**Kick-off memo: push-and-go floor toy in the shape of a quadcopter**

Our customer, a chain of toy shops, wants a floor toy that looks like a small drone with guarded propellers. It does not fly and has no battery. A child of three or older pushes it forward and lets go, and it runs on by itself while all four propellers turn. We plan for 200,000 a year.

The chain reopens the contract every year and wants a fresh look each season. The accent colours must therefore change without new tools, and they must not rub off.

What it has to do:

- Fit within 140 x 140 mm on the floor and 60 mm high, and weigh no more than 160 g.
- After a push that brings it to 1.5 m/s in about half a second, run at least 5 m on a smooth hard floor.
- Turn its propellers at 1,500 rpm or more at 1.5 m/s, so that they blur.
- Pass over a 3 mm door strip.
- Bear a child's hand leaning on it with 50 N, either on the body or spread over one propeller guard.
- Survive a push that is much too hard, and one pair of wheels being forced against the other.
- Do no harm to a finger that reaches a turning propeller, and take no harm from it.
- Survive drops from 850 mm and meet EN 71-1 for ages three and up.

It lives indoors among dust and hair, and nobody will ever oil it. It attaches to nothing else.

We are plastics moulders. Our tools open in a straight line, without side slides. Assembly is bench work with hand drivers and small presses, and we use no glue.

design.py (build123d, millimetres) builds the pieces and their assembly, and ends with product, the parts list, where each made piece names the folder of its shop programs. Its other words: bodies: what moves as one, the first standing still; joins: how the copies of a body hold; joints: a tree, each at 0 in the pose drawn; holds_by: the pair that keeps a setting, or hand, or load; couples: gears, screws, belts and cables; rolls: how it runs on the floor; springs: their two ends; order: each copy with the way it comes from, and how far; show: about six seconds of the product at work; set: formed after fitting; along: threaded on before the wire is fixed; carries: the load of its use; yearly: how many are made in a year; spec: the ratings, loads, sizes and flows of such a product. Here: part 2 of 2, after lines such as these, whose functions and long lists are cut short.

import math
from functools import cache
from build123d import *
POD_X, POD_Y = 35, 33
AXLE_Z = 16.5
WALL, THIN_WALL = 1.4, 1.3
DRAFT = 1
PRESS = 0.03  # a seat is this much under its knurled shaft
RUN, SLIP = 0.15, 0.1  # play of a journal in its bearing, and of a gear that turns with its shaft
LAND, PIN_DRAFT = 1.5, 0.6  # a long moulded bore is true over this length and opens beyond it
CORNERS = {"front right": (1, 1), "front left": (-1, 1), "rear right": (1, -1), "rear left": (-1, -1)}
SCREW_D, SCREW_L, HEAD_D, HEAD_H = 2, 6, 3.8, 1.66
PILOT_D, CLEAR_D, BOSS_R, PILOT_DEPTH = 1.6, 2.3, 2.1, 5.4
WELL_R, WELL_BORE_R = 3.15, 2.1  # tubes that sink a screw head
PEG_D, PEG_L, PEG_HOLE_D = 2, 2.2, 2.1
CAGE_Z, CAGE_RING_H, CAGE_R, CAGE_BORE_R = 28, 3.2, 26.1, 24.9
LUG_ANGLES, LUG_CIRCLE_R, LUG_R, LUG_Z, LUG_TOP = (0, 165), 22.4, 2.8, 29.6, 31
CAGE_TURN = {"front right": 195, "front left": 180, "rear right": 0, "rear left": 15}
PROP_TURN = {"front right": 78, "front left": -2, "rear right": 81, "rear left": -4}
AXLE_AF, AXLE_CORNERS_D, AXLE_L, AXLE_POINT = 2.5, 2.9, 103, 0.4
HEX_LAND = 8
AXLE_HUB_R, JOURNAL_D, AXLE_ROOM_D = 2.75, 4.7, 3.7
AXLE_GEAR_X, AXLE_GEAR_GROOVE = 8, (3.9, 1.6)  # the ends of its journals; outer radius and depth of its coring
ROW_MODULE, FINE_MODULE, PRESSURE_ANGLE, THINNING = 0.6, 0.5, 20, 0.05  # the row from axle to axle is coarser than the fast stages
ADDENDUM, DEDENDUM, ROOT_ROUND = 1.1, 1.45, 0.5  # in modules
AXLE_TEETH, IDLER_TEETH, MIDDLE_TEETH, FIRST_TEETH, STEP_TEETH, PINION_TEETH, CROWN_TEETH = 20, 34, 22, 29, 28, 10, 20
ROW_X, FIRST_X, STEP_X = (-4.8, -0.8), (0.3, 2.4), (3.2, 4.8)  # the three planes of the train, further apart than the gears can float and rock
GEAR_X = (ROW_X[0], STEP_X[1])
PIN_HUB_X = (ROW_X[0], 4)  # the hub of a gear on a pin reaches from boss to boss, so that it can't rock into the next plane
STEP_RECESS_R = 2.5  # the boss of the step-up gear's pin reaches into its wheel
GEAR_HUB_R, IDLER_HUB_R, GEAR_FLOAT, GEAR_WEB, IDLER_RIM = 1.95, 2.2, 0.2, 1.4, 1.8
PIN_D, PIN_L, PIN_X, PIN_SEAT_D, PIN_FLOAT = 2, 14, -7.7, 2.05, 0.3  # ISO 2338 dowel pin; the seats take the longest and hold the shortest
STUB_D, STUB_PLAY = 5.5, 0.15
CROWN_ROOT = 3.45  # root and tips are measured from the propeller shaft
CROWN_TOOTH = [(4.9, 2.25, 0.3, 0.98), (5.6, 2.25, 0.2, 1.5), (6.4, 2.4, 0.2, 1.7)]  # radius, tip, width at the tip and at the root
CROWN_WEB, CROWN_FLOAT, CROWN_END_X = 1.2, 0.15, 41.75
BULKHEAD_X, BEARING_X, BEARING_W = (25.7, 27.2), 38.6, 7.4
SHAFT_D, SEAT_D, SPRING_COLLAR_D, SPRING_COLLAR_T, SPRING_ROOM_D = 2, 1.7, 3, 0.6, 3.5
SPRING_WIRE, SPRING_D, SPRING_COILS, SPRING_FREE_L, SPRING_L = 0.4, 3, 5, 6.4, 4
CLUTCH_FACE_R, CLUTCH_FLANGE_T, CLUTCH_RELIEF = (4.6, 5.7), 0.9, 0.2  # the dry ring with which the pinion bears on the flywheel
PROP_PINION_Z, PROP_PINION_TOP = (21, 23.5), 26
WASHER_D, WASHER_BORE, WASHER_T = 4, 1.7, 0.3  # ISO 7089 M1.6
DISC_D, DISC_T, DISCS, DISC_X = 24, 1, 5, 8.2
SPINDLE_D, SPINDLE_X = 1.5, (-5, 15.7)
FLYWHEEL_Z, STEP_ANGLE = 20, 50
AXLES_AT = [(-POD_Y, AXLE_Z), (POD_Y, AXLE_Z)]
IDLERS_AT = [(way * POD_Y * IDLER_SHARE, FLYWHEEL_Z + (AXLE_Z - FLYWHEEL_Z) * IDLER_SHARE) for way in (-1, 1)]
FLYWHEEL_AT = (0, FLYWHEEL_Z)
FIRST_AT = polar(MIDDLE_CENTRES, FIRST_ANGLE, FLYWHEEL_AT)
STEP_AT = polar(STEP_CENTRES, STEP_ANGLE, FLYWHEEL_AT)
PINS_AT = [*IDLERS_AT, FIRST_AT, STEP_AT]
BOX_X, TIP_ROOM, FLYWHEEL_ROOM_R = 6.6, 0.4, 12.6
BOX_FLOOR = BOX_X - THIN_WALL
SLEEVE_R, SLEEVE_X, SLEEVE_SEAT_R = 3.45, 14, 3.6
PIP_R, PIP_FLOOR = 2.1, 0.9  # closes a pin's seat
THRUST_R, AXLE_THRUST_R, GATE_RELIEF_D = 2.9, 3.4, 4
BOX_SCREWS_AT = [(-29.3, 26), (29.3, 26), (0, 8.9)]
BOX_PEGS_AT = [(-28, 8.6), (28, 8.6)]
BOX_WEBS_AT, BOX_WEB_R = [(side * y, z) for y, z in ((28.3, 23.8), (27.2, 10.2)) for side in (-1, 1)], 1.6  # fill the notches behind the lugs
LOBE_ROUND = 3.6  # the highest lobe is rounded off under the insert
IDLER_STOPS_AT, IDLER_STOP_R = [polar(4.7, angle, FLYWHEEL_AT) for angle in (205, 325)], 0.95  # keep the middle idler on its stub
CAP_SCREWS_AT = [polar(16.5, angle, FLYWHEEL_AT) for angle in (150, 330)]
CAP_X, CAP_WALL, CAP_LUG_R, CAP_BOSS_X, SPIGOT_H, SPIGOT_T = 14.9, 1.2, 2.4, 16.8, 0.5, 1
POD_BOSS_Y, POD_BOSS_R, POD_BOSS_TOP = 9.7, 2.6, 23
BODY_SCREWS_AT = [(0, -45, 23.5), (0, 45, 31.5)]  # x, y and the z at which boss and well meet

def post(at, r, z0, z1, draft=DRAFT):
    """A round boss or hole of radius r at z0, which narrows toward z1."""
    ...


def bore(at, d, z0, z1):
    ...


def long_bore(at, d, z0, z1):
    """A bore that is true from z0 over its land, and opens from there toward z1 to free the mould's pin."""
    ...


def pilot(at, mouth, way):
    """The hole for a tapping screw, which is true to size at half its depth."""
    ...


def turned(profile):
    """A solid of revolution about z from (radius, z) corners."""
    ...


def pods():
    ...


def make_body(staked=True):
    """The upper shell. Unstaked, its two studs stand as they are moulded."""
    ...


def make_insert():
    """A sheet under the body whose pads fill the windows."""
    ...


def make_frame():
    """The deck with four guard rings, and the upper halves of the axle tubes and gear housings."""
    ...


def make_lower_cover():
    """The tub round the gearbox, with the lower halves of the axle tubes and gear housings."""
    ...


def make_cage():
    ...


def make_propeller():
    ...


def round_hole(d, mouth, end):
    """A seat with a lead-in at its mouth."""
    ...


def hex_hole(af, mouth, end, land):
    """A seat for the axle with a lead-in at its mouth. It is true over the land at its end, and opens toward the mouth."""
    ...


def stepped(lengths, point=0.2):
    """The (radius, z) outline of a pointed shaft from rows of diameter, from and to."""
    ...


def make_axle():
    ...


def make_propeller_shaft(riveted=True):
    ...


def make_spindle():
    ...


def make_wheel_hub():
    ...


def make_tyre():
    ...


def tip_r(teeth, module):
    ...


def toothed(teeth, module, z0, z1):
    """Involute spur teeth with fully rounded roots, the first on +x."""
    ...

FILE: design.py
def hub(r, z0, z1):
    return post((0, 0), r, z0, z1, PIN_DRAFT)


def coring(inner, outer, face, floor):
    """A ring-shaped recess in a gear's face."""
    return turned([(inner, face), (outer, face), (outer - 0.1, floor), (inner + 0.1, floor)])


def make_axle_gear():
    rim, depth = AXLE_GEAR_GROOVE
    with BuildPart() as part:
        add([toothed(AXLE_TEETH, ROW_MODULE, *ROW_X), hub(AXLE_HUB_R, ROW_X[1], GEAR_X[1]), bore((0, 0), JOURNAL_D, -AXLE_GEAR_X, AXLE_GEAR_X)])
        chamfer([part.edges().group_by(Axis.Z)[end][0] for end in (0, -1)], 0.15)
        add(coring(AXLE_HUB_R, rim, ROW_X[1], ROW_X[1] - depth), mode=Mode.SUBTRACT)
        add(hex_hole(AXLE_AF + SLIP, AXLE_GEAR_X, -AXLE_GEAR_X, HEX_LAND), mode=Mode.SUBTRACT)
    return part.part


def make_idler():
    rim, mid = ROW_MODULE * (IDLER_TEETH / 2 - DEDENDUM) - IDLER_RIM, sum(ROW_X) / 2
    with BuildPart() as part:
        add([toothed(IDLER_TEETH, ROW_MODULE, *ROW_X), hub(IDLER_HUB_R, ROW_X[1], PIN_HUB_X[1])])
        add([coring(THRUST_R, rim, ROW_X[0], mid - GEAR_WEB / 2), coring(IDLER_HUB_R, rim, ROW_X[1], mid + GEAR_WEB / 2)], mode=Mode.SUBTRACT)
        add(bore((0, 0), PIN_D + RUN, *PIN_HUB_X), mode=Mode.SUBTRACT)
    return part.part


def make_middle_idler():
    with BuildPart() as part:
        add(toothed(MIDDLE_TEETH, ROW_MODULE, *ROW_X))
        add(bore((0, 0), STUB_D + STUB_PLAY, *ROW_X), mode=Mode.SUBTRACT)
    return part.part


def make_first_gear():
    rim = FINE_MODULE * (FIRST_TEETH / 2 - DEDENDUM) - THIN_WALL
    with BuildPart() as part:
        add([toothed(PINION_TEETH, ROW_MODULE, PIN_HUB_X[0], FIRST_X[0]), toothed(FIRST_TEETH, FINE_MODULE, *FIRST_X), hub(GEAR_HUB_R, FIRST_X[1], PIN_HUB_X[1])])
        add(coring(GEAR_HUB_R, rim, FIRST_X[1], FIRST_X[0] + GEAR_WEB), mode=Mode.SUBTRACT)
        add(bore((0, 0), PIN_D + RUN, *PIN_HUB_X), mode=Mode.SUBTRACT)
    return part.part


def make_step_up_gear():
    with BuildPart() as part:
        add([toothed(STEP_TEETH, FINE_MODULE, *STEP_X), toothed(PINION_TEETH, FINE_MODULE, FIRST_X[0], STEP_X[0]), hub(GEAR_HUB_R, FIRST_X[0], PIN_HUB_X[0])])
        add([post((0, 0), STEP_RECESS_R, STEP_X[1], PIN_HUB_X[1]), bore((0, 0), PIN_D + RUN, *PIN_HUB_X)], mode=Mode.SUBTRACT)
    return part.part


def make_clutch_spring():
    with BuildPart() as part:
        with BuildSketch():
            Circle(SPRING_D / 2)
            Circle(SPRING_D / 2 - SPRING_WIRE, mode=Mode.SUBTRACT)
        extrude(amount=SPRING_L)
    return part.part


def make_flywheel_pinion():
    """Loose on the spindle; the rim of its flange is the friction face of the clutch."""
    (inner, outer), web = CLUTCH_FACE_R, DISC_X - CLUTCH_RELIEF
    back = web - CLUTCH_FLANGE_T
    with BuildPart() as part:
        add(toothed(PINION_TEETH, FINE_MODULE, STEP_X[0], back))
        add(turned([(0, back), (outer, back), (outer, DISC_X), (inner, DISC_X), (inner - CLUTCH_RELIEF, web), (0, web)]))
        add(bore((0, 0), SHAFT_D + SLIP, STEP_X[0], web), mode=Mode.SUBTRACT)
    return part.part


def make_flywheel_disc():
    with BuildPart() as part:
        with BuildSketch():
            Circle(DISC_D / 2)
            Circle((SEAT_D - PRESS) / 2, mode=Mode.SUBTRACT)
        extrude(amount=DISC_T)
    return part.part


def make_crown_gear():
    """Teeth on a face, which grow more pointed outward as the pinion asks."""
    root, heel, shoulder = POD_X - CROWN_ROOT, BULKHEAD_X[1] + CROWN_FLOAT, BEARING_X - CROWN_FLOAT
    with BuildPart() as tooth:
        for r, tip, tip_w, root_w in CROWN_TOOTH:
            with BuildSketch(Plane.YZ.offset(r)):
                Polygon((-root_w / 2, root), (root_w / 2, root), (tip_w / 2, POD_X - tip), (-tip_w / 2, POD_X - tip), align=None)
        loft(ruled=True)
    with BuildPart() as part:
        add(bore((0, 0), 2 * CROWN_TOOTH[-1][0] + 0.2, root - CROWN_WEB, root))
        add([hub(AXLE_HUB_R, root - CROWN_WEB, heel), hub(AXLE_HUB_R + 0.05, root, shoulder), bore((0, 0), JOURNAL_D, shoulder, CROWN_END_X)])
        with PolarLocations(0, CROWN_TEETH, start_angle=180 / CROWN_TEETH):
            add(tooth.part)
        add(hex_hole(AXLE_AF + SLIP, heel, CROWN_END_X, HEX_LAND), mode=Mode.SUBTRACT)
    return part.part


def make_propeller_pinion():
    """Loose on its shaft, between the spring and the washer; its hub is the shaft's lower journal."""
    with BuildPart() as part:
        add([toothed(PINION_TEETH, FINE_MODULE, *PROP_PINION_Z), bore((0, 0), 2 * GEAR_HUB_R, PROP_PINION_Z[1], PROP_PINION_TOP)])
        chamfer(part.edges().group_by(Axis.Z)[-1], 0.2)
        add(bore((0, 0), SHAFT_D + SLIP, PROP_PINION_Z[0], PROP_PINION_TOP), mode=Mode.SUBTRACT)
    return part.part


# ================================================================ gearbox; its x, y, z are the toy's y, z, x

def chambers(way, depth):
    """One lobe round each gear: the outside of a half, or the room depth inside it."""
    wheels = [(FIRST_AT, FIRST_TEETH, FINE_MODULE), (STEP_AT, STEP_TEETH, FINE_MODULE),
              *[(at, AXLE_TEETH, ROW_MODULE) for at in AXLES_AT], *[(at, IDLER_TEETH, ROW_MODULE) for at in IDLERS_AT]]
    rooms = [*[(at, tip_r(teeth, module) + TIP_ROOM) for at, teeth, module in wheels], (FLYWHEEL_AT, FLYWHEEL_ROOM_R)]
    highest, *others = [post(at, r + THIN_WALL - depth, 0, way * (BOX_X - depth)) for at, r in rooms]
    with BuildPart() as part:
        add(highest)
        fillet(part.edges().group_by(Axis.Z)[-1 if way > 0 else 0], LOBE_ROUND - depth)
        add(others)
    return part.part


def gearbox_half(way, screw_r, gated=()):
    """The shell, the axle sleeves, the pin seats and the lugs that both halves have. At the pins in gated, the thrust face clears the scar of a gear's gate."""
    face, floor = way * (GEAR_X[1] + GEAR_FLOAT), way * BOX_FLOOR
    pin_face = PIN_HUB_X[1] + GEAR_FLOAT if way > 0 else PIN_HUB_X[0] - GEAR_FLOAT
    pin_end = PIN_X + PIN_L + PIN_FLOAT if way > 0 else PIN_X - PIN_FLOAT
    with BuildPart() as part:
        add(chambers(way, 0))
        for places, r in ((BOX_SCREWS_AT, screw_r), (BOX_PEGS_AT, BOSS_R), (BOX_WEBS_AT, BOX_WEB_R)):
            add([post(at, r, 0, way * BOX_X) for at in places])
        add(chambers(way, THIN_WALL) - post(BOX_SCREWS_AT[2], screw_r, 0, floor, -DRAFT), mode=Mode.SUBTRACT)
        for at in AXLES_AT:
            add([post(at, SLEEVE_R + 0.04, way * BOX_X, way * SLEEVE_X, PIN_DRAFT), post(at, AXLE_THRUST_R, face, floor, -DRAFT)])
            step = way * (AXLE_GEAR_X + 3 * GEAR_FLOAT)
            add([long_bore(at, JOURNAL_D + RUN, step, face), post(at, AXLE_ROOM_D / 2, way * SLEEVE_X, step, -PIN_DRAFT)], mode=Mode.SUBTRACT)
        for at in PINS_AT:
            add([post(at, PIP_R, way * BOX_X, pin_end + way * PIP_FLOOR), post(at, THRUST_R if at in gated else PIP_R, pin_face, floor, -DRAFT)])
            add(round_hole(PIN_SEAT_D, floor if at in gated else pin_face, pin_end).moved(Location(at)), mode=Mode.SUBTRACT)
        for at in gated:
            add(bore(at, GATE_RELIEF_D, pin_face, floor), mode=Mode.SUBTRACT)
    return part.part


def make_gearbox_left():
    thrust, tip = ROW_X[0] - GEAR_FLOAT, ROW_X[1] + GEAR_FLOAT
    collar_room = STEP_X[0] - SPRING_L - SPRING_COLLAR_T - 3 * GEAR_FLOAT
    with BuildPart() as part:
        add(gearbox_half(-1, WELL_R, [*IDLERS_AT, FIRST_AT]))
        add([post(FLYWHEEL_AT, STUB_D / 2 + 2, -BOX_FLOOR, thrust), post(FLYWHEEL_AT, STUB_D / 2, thrust, tip, PIN_DRAFT)])
        add([bore(FLYWHEEL_AT, SPINDLE_D + RUN, SPINDLE_X[0] - GEAR_FLOAT, tip), post(FLYWHEEL_AT, SPRING_ROOM_D / 2, tip, collar_room)], mode=Mode.SUBTRACT)
        for at in BOX_SCREWS_AT:
            add([post(at, WELL_BORE_R - 0.1, -THIN_WALL, -BOX_X, -DRAFT), bore(at, CLEAR_D, -BOX_X, 0)], mode=Mode.SUBTRACT)
        add([long_bore(at, PEG_HOLE_D, 0, -BOX_X) for at in BOX_PEGS_AT], mode=Mode.SUBTRACT)
    return part.part


def make_gearbox_right():
    spigot = FLYWHEEL_ROOM_R - RUN / 2
    with BuildPart() as part:
        add(gearbox_half(1, BOSS_R + 0.3))
        add([post(at, IDLER_STOP_R, ROW_X[1] + GEAR_FLOAT, BOX_FLOOR, -PIN_DRAFT) for at in IDLER_STOPS_AT])
        add([post(at, BOSS_R - 0.1, BOX_X - PILOT_DEPTH - 1, BOX_FLOOR, -DRAFT) for at in CAP_SCREWS_AT])
        add(turned([(spigot - SPIGOT_T, BOX_X), (spigot, BOX_X), (spigot, BOX_X + SPIGOT_H - 0.3), (spigot - 0.2, BOX_X + SPIGOT_H),
                    (spigot - SPIGOT_T + 0.05, BOX_X + SPIGOT_H)]).moved(Location(FLYWHEEL_AT)))
        for at in BOX_PEGS_AT:
            add(turned([(0, 0), (PEG_D / 2, 0), (PEG_D / 2, 0.4 - PEG_L), (PEG_D / 2 - 0.3, -PEG_L), (0, -PEG_L)]).moved(Location(at)))
            add(post(at, PEG_D / 2, BOX_X, THIN_WALL), mode=Mode.SUBTRACT)
        add(bore(FLYWHEEL_AT, 2 * (tip_r(PINION_TEETH, FINE_MODULE) + TIP_ROOM), 0, BOX_X), mode=Mode.SUBTRACT)
        add([pilot(at, 0, 1) for at in BOX_SCREWS_AT], mode=Mode.SUBTRACT)
        add([pilot(at, BOX_X, -1) for at in CAP_SCREWS_AT], mode=Mode.SUBTRACT)
    return part.part


def make_flywheel_cover():
    r, floor = FLYWHEEL_ROOM_R, CAP_X - CAP_WALL
    lugs = [(y, z - FLYWHEEL_Z) for y, z in CAP_SCREWS_AT]
    with BuildPart() as part:
        add(post((0, 0), r + CAP_WALL, BOX_X, CAP_X))
        fillet(part.edges().group_by(Axis.Z)[-1], 1.5)
        with BuildSketch(Plane.XY.offset(BOX_X)):
            SlotCenterPoint((0, 0), lugs[0], 2 * CAP_LUG_R)
        extrude(amount=THIN_WALL)
        add(post((0, 0), r, BOX_X, floor), mode=Mode.SUBTRACT)
        add(post((0, 0), GEAR_HUB_R, CAP_X, CAP_BOSS_X))
        add([bore(at, CLEAR_D, BOX_X, CAP_X) for at in lugs], mode=Mode.SUBTRACT)
        add(bore((0, 0), SPINDLE_D + RUN, floor, SPINDLE_X[1] + GEAR_FLOAT), mode=Mode.SUBTRACT)
    return part.part


# ================================================================ bought parts

def make_gear_pin():
    return turned(stepped([(PIN_D, 0, PIN_L)]))


def make_pinion_washer():
    with BuildPart() as part:
        with BuildSketch():
            Circle(WASHER_D / 2)
            Circle(WASHER_BORE / 2, mode=Mode.SUBTRACT)
        extrude(amount=WASHER_T)
    return part.part


def make_screw():
    """Pan head tapping screw with a cross recess."""
    with BuildPart() as part:
        with BuildSketch(Plane.XZ):
            with BuildLine():
                Polyline((HEAD_D / 2 - 0.6, HEAD_H), (0, HEAD_H), (0, -SCREW_L), (0.2, -SCREW_L), (SCREW_D / 2, 0.8 * SCREW_D - SCREW_L),
                         (SCREW_D / 2, 0), (HEAD_D / 2, 0), (HEAD_D / 2, HEAD_H - 0.7))
                RadiusArc((HEAD_D / 2, HEAD_H - 0.7), (HEAD_D / 2 - 0.6, HEAD_H), -0.9)
            make_face()
        revolve(axis=Axis.Z)
        for plane in (Plane.XZ, Plane.YZ):
            with BuildSketch(plane):
                Polygon((-1.15, HEAD_H), (-0.4, 0.5), (0.4, 0.5), (1.15, HEAD_H), align=None)
            extrude(amount=0.25, both=True, mode=Mode.SUBTRACT)
    return part.part


# ================================================================ assembly

def across(at, turn=0, x=0, side=1):
    """The place of a piece whose own z runs across the toy, toward the right or the left."""
    return Location(Plane((x, *at), x_dir=(0, side, 0), z_dir=(side, 0, 0))) * Rot(0, 0, turn)


def meshed(at, turn, teeth, mate_at, mate_teeth):
    """The turn at which a gear falls into the teeth of the one before it."""
    line = math.degrees(math.atan2(mate_at[1] - at[1], mate_at[0] - at[0]))
    return line + 180 + (180 - (turn - line) * teeth) / mate_teeth


def at_pod(corner, turn=0):
    sx, sy = CORNERS[corner]
    return Location((sx * POD_X, sy * POD_Y, 0), (0, 0, turn))


def from_below(x, y, z):
    return Location((x, y, z), (180, 0, 0))


ROW = [(AXLES_AT[0], AXLE_TEETH), (IDLERS_AT[0], IDLER_TEETH), (FLYWHEEL_AT, MIDDLE_TEETH), (IDLERS_AT[1], IDLER_TEETH), (AXLES_AT[1], AXLE_TEETH)]
ROW_TURNS = [0]
for (here, teeth_here), (there, teeth_there) in zip(ROW, ROW[1:]):
    ROW_TURNS.append(meshed(here, ROW_TURNS[-1], teeth_here, there, teeth_there))
FIRST_TURN = meshed(FLYWHEEL_AT, ROW_TURNS[2], MIDDLE_TEETH, FIRST_AT, PINION_TEETH)
STEP_TURN = meshed(FIRST_AT, FIRST_TURN, FIRST_TEETH, STEP_AT, PINION_TEETH)
FLYWHEEL_TURN = meshed(STEP_AT, STEP_TURN, STEP_TEETH, FLYWHEEL_AT, PINION_TEETH)
AXLE_TURN = {-1: ROW_TURNS[0], 1: ROW_TURNS[-1]}
AXLE_PLACES = [across(at, turn) for at, turn in zip(AXLES_AT, AXLE_TURN.values())]
WHEEL_PLACES = [across((sy * POD_Y, AXLE_Z), sx * AXLE_TURN[sy], side=sx) for sx, sy in CORNERS.values()]
PINION_PLACES = [at_pod(c, sx * AXLE_TURN[sy] * CROWN_TEETH / PINION_TEETH) for c, (sx, sy) in CORNERS.items()]
SPRING_PLACES = [*[at_pod(c) * Pos(0, 0, PROP_PINION_TOP) for c in CORNERS], across(FLYWHEEL_AT, x=STEP_X[0] - SPRING_L)]
CAGE_SCREW_PLACES = [at_pod(c, CAGE_TURN[c] + angle) * Pos(LUG_CIRCLE_R, 0, LUG_TOP) for c in CORNERS for angle in LUG_ANGLES]

if __name__ == "__main__":
    cage, propeller, shaft, pinion, crown = make_cage(), make_propeller(), make_propeller_shaft(), make_propeller_pinion(), make_crown_gear()
    wheel_hub, tyre, axle, axle_gear, idler = make_wheel_hub(), make_tyre(), make_axle(), make_axle_gear(), make_idler()
    disc, spring, washer, pin, screw = make_flywheel_disc(), make_clutch_spring(), make_pinion_washer(), make_gear_pin(), make_screw()
    assembly = Compound(children=[
        Location() * make_lower_cover(),  # Lower cover-1
        Location() * make_frame(),  # Frame-1
        Location() * make_body(),  # Body-1
        Location() * make_insert(),  # Insert-1
        *[at_pod(c, CAGE_TURN[c]) * cage for c in CORNERS],  # Cage
        *[at_pod(c, PROP_TURN[c]) * propeller for c in CORNERS],  # Propeller
        *[at_pod(c) * shaft for c in CORNERS],  # Propeller shaft
        *[place * pinion for place in PINION_PLACES],  # Propeller pinion
        *[at_pod(c) * Pos(0, 0, PROP_PINION_Z[0] - WASHER_T) * washer for c in CORNERS],  # Pinion washer
        *[place * crown for place in WHEEL_PLACES],  # Crown gear
        *[place * wheel_hub for place in WHEEL_PLACES],  # Wheel hub
        *[place * tyre for place in WHEEL_PLACES],  # Tyre
        *[place * axle for place in AXLE_PLACES],  # Axle
        *[place * axle_gear for place in AXLE_PLACES],  # Axle gear
        *[across(at, turn) * idler for at, turn in zip(IDLERS_AT, ROW_TURNS[1::2])],  # Idler
        across(FLYWHEEL_AT, ROW_TURNS[2]) * make_middle_idler(),  # Middle idler-1
        across(FIRST_AT, FIRST_TURN) * make_first_gear(),  # First gear-1
        across(STEP_AT, STEP_TURN) * make_step_up_gear(),  # Step-up gear-1
        across(FLYWHEEL_AT, FLYWHEEL_TURN) * make_flywheel_pinion(),  # Flywheel pinion-1
        *[place * spring for place in SPRING_PLACES],  # Clutch spring
        across(FLYWHEEL_AT) * make_spindle(),  # Spindle-1
        *[across(FLYWHEEL_AT, x=DISC_X + k * DISC_T) * disc for k in range(DISCS)],  # Flywheel disc
        across((0, 0)) * make_gearbox_left(),  # Gearbox left-1
        across((0, 0)) * make_gearbox_right(),  # Gearbox right-1
        across(FLYWHEEL_AT) * make_flywheel_cover(),  # Flywheel cover-1
        *[across(at, x=PIN_X) * pin for at in PINS_AT],  # Gear pin
        *[across(at, x=-THIN_WALL, side=-1) * screw for at in BOX_SCREWS_AT],  # Gearbox screw
        *[across(at, x=BOX_X + THIN_WALL) * screw for at in CAP_SCREWS_AT],  # Flywheel cover screw
        *[from_below(x, y - math.copysign(POD_BOSS_Y, y), AXLE_Z - THIN_WALL) * screw for x, y in pods()],  # Pod screw
        *[from_below(x, y, z - THIN_WALL) * screw for x, y, z in BODY_SCREWS_AT],  # Body screw
        *[place * screw for place in CAGE_SCREW_PLACES],  # Cage screw
    ])


# ================================================================ product

def copies(name, count):
    return [f"{name}-{k + 1}" for k in range(count)]


def made(folder, material, finish):
    return {"folder": folder, "material": material, "finish": finish}


def hinge(name, at):
    return {"name": name, "type": "hinge", "on": "chassis", "moves": name, "at": [0, *at], "axis": [1, 0, 0]}


def upright(name, on, moves, sx, sy):
    return {"name": name, "type": "hinge", "on": on, "moves": moves, "at": [sx * POD_X, sy * POD_Y, CAGE_Z], "axis": [0, 0, 1]}


def gears(follows, drive, ratio, *between):
    return {"follows": follows, "drive": drive, "ratio": ratio, "between": list(between)}


def put(names, way=None, travel=30):
    step = {"put": names if isinstance(names, list) else [names]}
    return {**step, "from": list(way), "travel": travel} if way else step


BLACK, ORANGE, WHITE = "#1e1f22 plastic", "#ff7a1a plastic", "white plastic"
ACETAL, WIRE, HARD_WIRE = "acetal (POM)", "cold-heading steel C10C", "bolt steel 23MnB4"
UP, DOWN, RIGHT, LEFT = (0, 0, 1), (0, 0, -1), (1, 0, 0), (-1, 0, 0)
SCREW = {"bought": f"TAPPING {SCREW_D}x{SCREW_L}"}
NUMBERED = [(k + 1, corner, sx, sy) for k, (corner, (sx, sy)) in enumerate(CORNERS.items())]
AXLE_OF = {-1: ("rear axle", 1), 1: ("front axle", 2)}
FLYWHEEL_SPRING = f"Clutch spring-{len(SPRING_PLACES)}"

product = {
    "name": "Push-and-go toy car in the shape of a quadcopter, with flywheel drive",
    "yearly": 200000,
    "pieces": {
        "Lower cover": made("lower_cover", "ABS", BLACK),
        "Frame": made("frame", "ABS", BLACK),
        "Body": {**made("body", "ABS", BLACK), "set": True},
        "Insert": made("insert", "ABS", ORANGE),
        "Cage": made("cage", "polycarbonate (PC)", BLACK),  # a rib pressed too hard bends rather than snaps
        "Propeller": made("propeller", "ABS", ORANGE),
        "Propeller shaft": {**made("propeller_shaft", WIRE, "zinc steel"), "set": True},
        "Propeller pinion": made("propeller_pinion", ACETAL, WHITE),
        "Crown gear": made("crown_gear", ACETAL, WHITE),
        "Wheel hub": made("wheel_hub", "ABS", "#3c3c40 plastic"),
        "Tyre": made("tyre", "TPE", "black rubber"),
        "Axle": made("axle", HARD_WIRE, "zinc steel"),
        "Axle gear": made("axle_gear", ACETAL, WHITE),
        "Idler": made("idler", ACETAL, WHITE),
        "Middle idler": made("middle_idler", ACETAL, WHITE),
        "First gear": made("first_gear", ACETAL, WHITE),
        "Clutch spring": made("clutch_spring", "spring steel", "steel"),
        "Step-up gear": made("step_up_gear", ACETAL, WHITE),
        "Flywheel pinion": made("flywheel_pinion", ACETAL, WHITE),
        "Spindle": made("spindle", HARD_WIRE, "zinc steel"),
        "Flywheel disc": made("flywheel_disc", "steel DC01", "zinc steel"),
        "Gearbox left": made("gearbox_left", "ABS", BLACK),
        "Gearbox right": made("gearbox_right", "ABS", BLACK),
        "Flywheel cover": made("flywheel_cover", "ABS", BLACK),
        "Gear pin": {"bought": f"ISO2338 {PIN_D}x{PIN_L}"},
        "Pinion washer": {"bought": f"plain washer {WASHER_BORE} x {WASHER_D} x {WASHER_T}", "material": "steel", "finish": "zinc steel", "grams": 0.024},
        "Gearbox screw": SCREW, "Flywheel cover screw": SCREW, "Pod screw": SCREW, "Body screw": SCREW, "Cage screw": SCREW,
    },
    "bodies": {
        "chassis": ["Lower cover-1", "Frame-1", "Body-1"],
        **{name: [f"Axle-{n}", f"Axle gear-{n}", *[f"{piece}-{k}" for k, _, _, sy in NUMBERED if sy == side for piece in ("Crown gear", "Wheel hub", "Tyre")]]
           for side, (name, n) in AXLE_OF.items()},
        "rear idler": ["Idler-1"], "middle idler": ["Middle idler-1"], "front idler": ["Idler-2"],
        "first gear": ["First gear-1"], "step-up gear": ["Step-up gear-1"],
        "flywheel": ["Spindle-1", FLYWHEEL_SPRING, *copies("Flywheel disc", DISCS)], "flywheel pinion": ["Flywheel pinion-1"],
        **{f"{corner} propeller": [f"{piece}-{k}" for piece in ("Propeller shaft", "Propeller", "Clutch spring", "Pinion washer")] for k, corner, _, _ in NUMBERED},
        **{f"{corner} pinion": [f"Propeller pinion-{k}"] for k, corner, _, _ in NUMBERED},
    },
    "joins": [
        ["Body-1", "Insert-1", "stake"],
        *[["Spindle-1", name, "press"] for name in copies("Flywheel disc", DISCS)],
        *[[f"Axle-{AXLE_OF[sy][1]}", f"Wheel hub-{k}", "press"] for k, _, _, sy in NUMBERED],
        *[[f"Wheel hub-{k}", f"Tyre-{k}", "press"] for k, *_ in NUMBERED],  # a tyre is stretched over the rib of its hub
        *[[f"Propeller shaft-{k}", f"Propeller-{k}", "press"] for k, *_ in NUMBERED],
        *[[f"Propeller shaft-{k}", f"Pinion washer-{k}", "stake"] for k, *_ in NUMBERED],
    ],
    "joints": [
        hinge("rear axle", AXLES_AT[0]), hinge("front axle", AXLES_AT[1]),
        hinge("rear idler", IDLERS_AT[0]), hinge("middle idler", FLYWHEEL_AT), hinge("front idler", IDLERS_AT[1]),
        hinge("first gear", FIRST_AT), hinge("step-up gear", STEP_AT),
        # the train turns the pinions, and each pinion takes its flywheel or propeller along by friction
        {**hinge("flywheel", FLYWHEEL_AT), "moves": "flywheel pinion"},
        {**hinge("clutch", FLYWHEEL_AT), "on": "flywheel pinion", "moves": "flywheel", "holds_by": ["Flywheel disc-1", "Flywheel pinion-1"]},
        *[upright(f"{corner} propeller", "chassis", f"{corner} pinion", sx, sy) for _, corner, sx, sy in NUMBERED],
        *[{**upright(f"{corner} clutch", f"{corner} pinion", f"{corner} propeller", sx, sy), "holds_by": [f"Pinion washer-{k}", f"Propeller pinion-{k}"]}
          for k, corner, sx, sy in NUMBERED],
    ],
    "springs": [
        {"copy": FLYWHEEL_SPRING, "from": ["flywheel", [STEP_X[0] - SPRING_L, *FLYWHEEL_AT]], "to": ["flywheel pinion", [STEP_X[0], *FLYWHEEL_AT]]},
        *[{"copy": f"Clutch spring-{k}", "from": [f"{corner} pinion", [sx * POD_X, sy * POD_Y, PROP_PINION_TOP]],
           "to": [f"{corner} propeller", [sx * POD_X, sy * POD_Y, PROP_PINION_TOP + SPRING_L]]} for k, corner, sx, sy in NUMBERED],
    ],
    # the flywheel turns 16.2 times, and each propeller twice, for one turn of the wheels
    "couples": [
        gears("rear idler", "rear axle", -AXLE_TEETH / IDLER_TEETH, "Idler-1", "Axle gear-1"),
        gears("middle idler", "rear idler", -IDLER_TEETH / MIDDLE_TEETH, "Middle idler-1", "Idler-1"),
        gears("front idler", "middle idler", -MIDDLE_TEETH / IDLER_TEETH, "Idler-2", "Middle idler-1"),
        gears("front axle", "front idler", -IDLER_TEETH / AXLE_TEETH, "Axle gear-2", "Idler-2"),
        gears("first gear", "middle idler", -MIDDLE_TEETH / PINION_TEETH, "First gear-1", "Middle idler-1"),
        gears("step-up gear", "first gear", -FIRST_TEETH / PINION_TEETH, "Step-up gear-1", "First gear-1"),
        gears("flywheel", "step-up gear", -STEP_TEETH / PINION_TEETH, "Flywheel pinion-1", "Step-up gear-1"),
        *[gears(f"{corner} propeller", AXLE_OF[sy][0], sx * CROWN_TEETH / PINION_TEETH, f"Propeller pinion-{k}", f"Crown gear-{k}")
          for k, corner, sx, sy in NUMBERED],
    ],
    "rolls": {"along": [0, 1, 0], "wheels": [[AXLE_OF[sy][0], f"Tyre-{k}"] for k, _, _, sy in NUMBERED], "driven_by": "rear axle"},
    "order": [
        {"group": "flywheel", "steps": [put("Spindle-1"), *[put(name, RIGHT, 20) for name in (FLYWHEEL_SPRING, "Flywheel pinion-1", *copies("Flywheel disc", DISCS))]]},
        *[{"group": f"{corner} wheel", "steps": [put(f"Wheel hub-{k}"), put(f"Tyre-{k}", (sx, 0, 0), 14)]} for k, corner, sx, _ in NUMBERED],
        # teeth and journals are greased, in the gearbox and in the pods; the flywheel and its clutch stay dry under their own cover
        {"group": "drive", "steps": [
            put("Gearbox left-1"), put(copies("Gear pin", len(PINS_AT)), RIGHT, 15), put("Middle idler-1", RIGHT, 15), put(copies("Idler", 2), RIGHT, 15),
            put(copies("Axle gear", 2), RIGHT, 15), put("First gear-1", RIGHT, 15), put("Step-up gear-1", RIGHT, 15),
            put("Gearbox right-1", RIGHT, 15), put(copies("Gearbox screw", 3), LEFT, 20),
            put("@flywheel", RIGHT, 25), put("Flywheel cover-1", RIGHT, 15), put(copies("Flywheel cover screw", 2), RIGHT, 15),
            put(copies("Axle", 2), RIGHT, 70), put(["Crown gear-1", "Crown gear-3"], RIGHT), put(["Crown gear-2", "Crown gear-4"], LEFT),
            *[put(f"@{corner} wheel", (sx, 0, 0), 15) for _, corner, sx, _ in NUMBERED]]},
        *[{"group": f"{corner} shaft", "steps": [put(f"Propeller shaft-{k}"), put(f"Clutch spring-{k}", DOWN, 12), put(f"Propeller pinion-{k}", DOWN, 8),
                                                 put(f"Pinion washer-{k}", DOWN, 5)]} for k, corner, _, _ in NUMBERED],
        {"group": "rotor frame", "steps": [put("Frame-1"), *[put(f"@{corner} shaft", DOWN) for corner in CORNERS], put(copies("Propeller", 4), UP, 12)]},
        {"group": "shell", "steps": [put("Body-1"), put("Insert-1", DOWN, 40)]},
        put("Lower cover-1"), put("@drive", UP, 40), put("@rotor frame", UP, 40), put(copies("Pod screw", 4), DOWN, 20),
        put("@shell", UP, 40), put(copies("Body screw", 2), DOWN, 35),
        put(copies("Cage", 4), UP), put(copies("Cage screw", 8), UP),
    ],
    "show": [{"move": {"rear axle": -540}, "seconds": 2}, {"move": {"rear axle": -1080}, "seconds": 2, "steady": True}, {"move": {"rear axle": 0}, "seconds": 2}],
    "carries": [{"on": ["Body-1"], "newtons": 50}],  # a child's hand, estimated
    "spec": {"size": [125, 125, 51], "grams": 125, "use": "toy", "drop_mm": 850,
             "loads": [{"on": "Cage-1", "newtons": 50, "way": [0, 0, -1]}]},
}
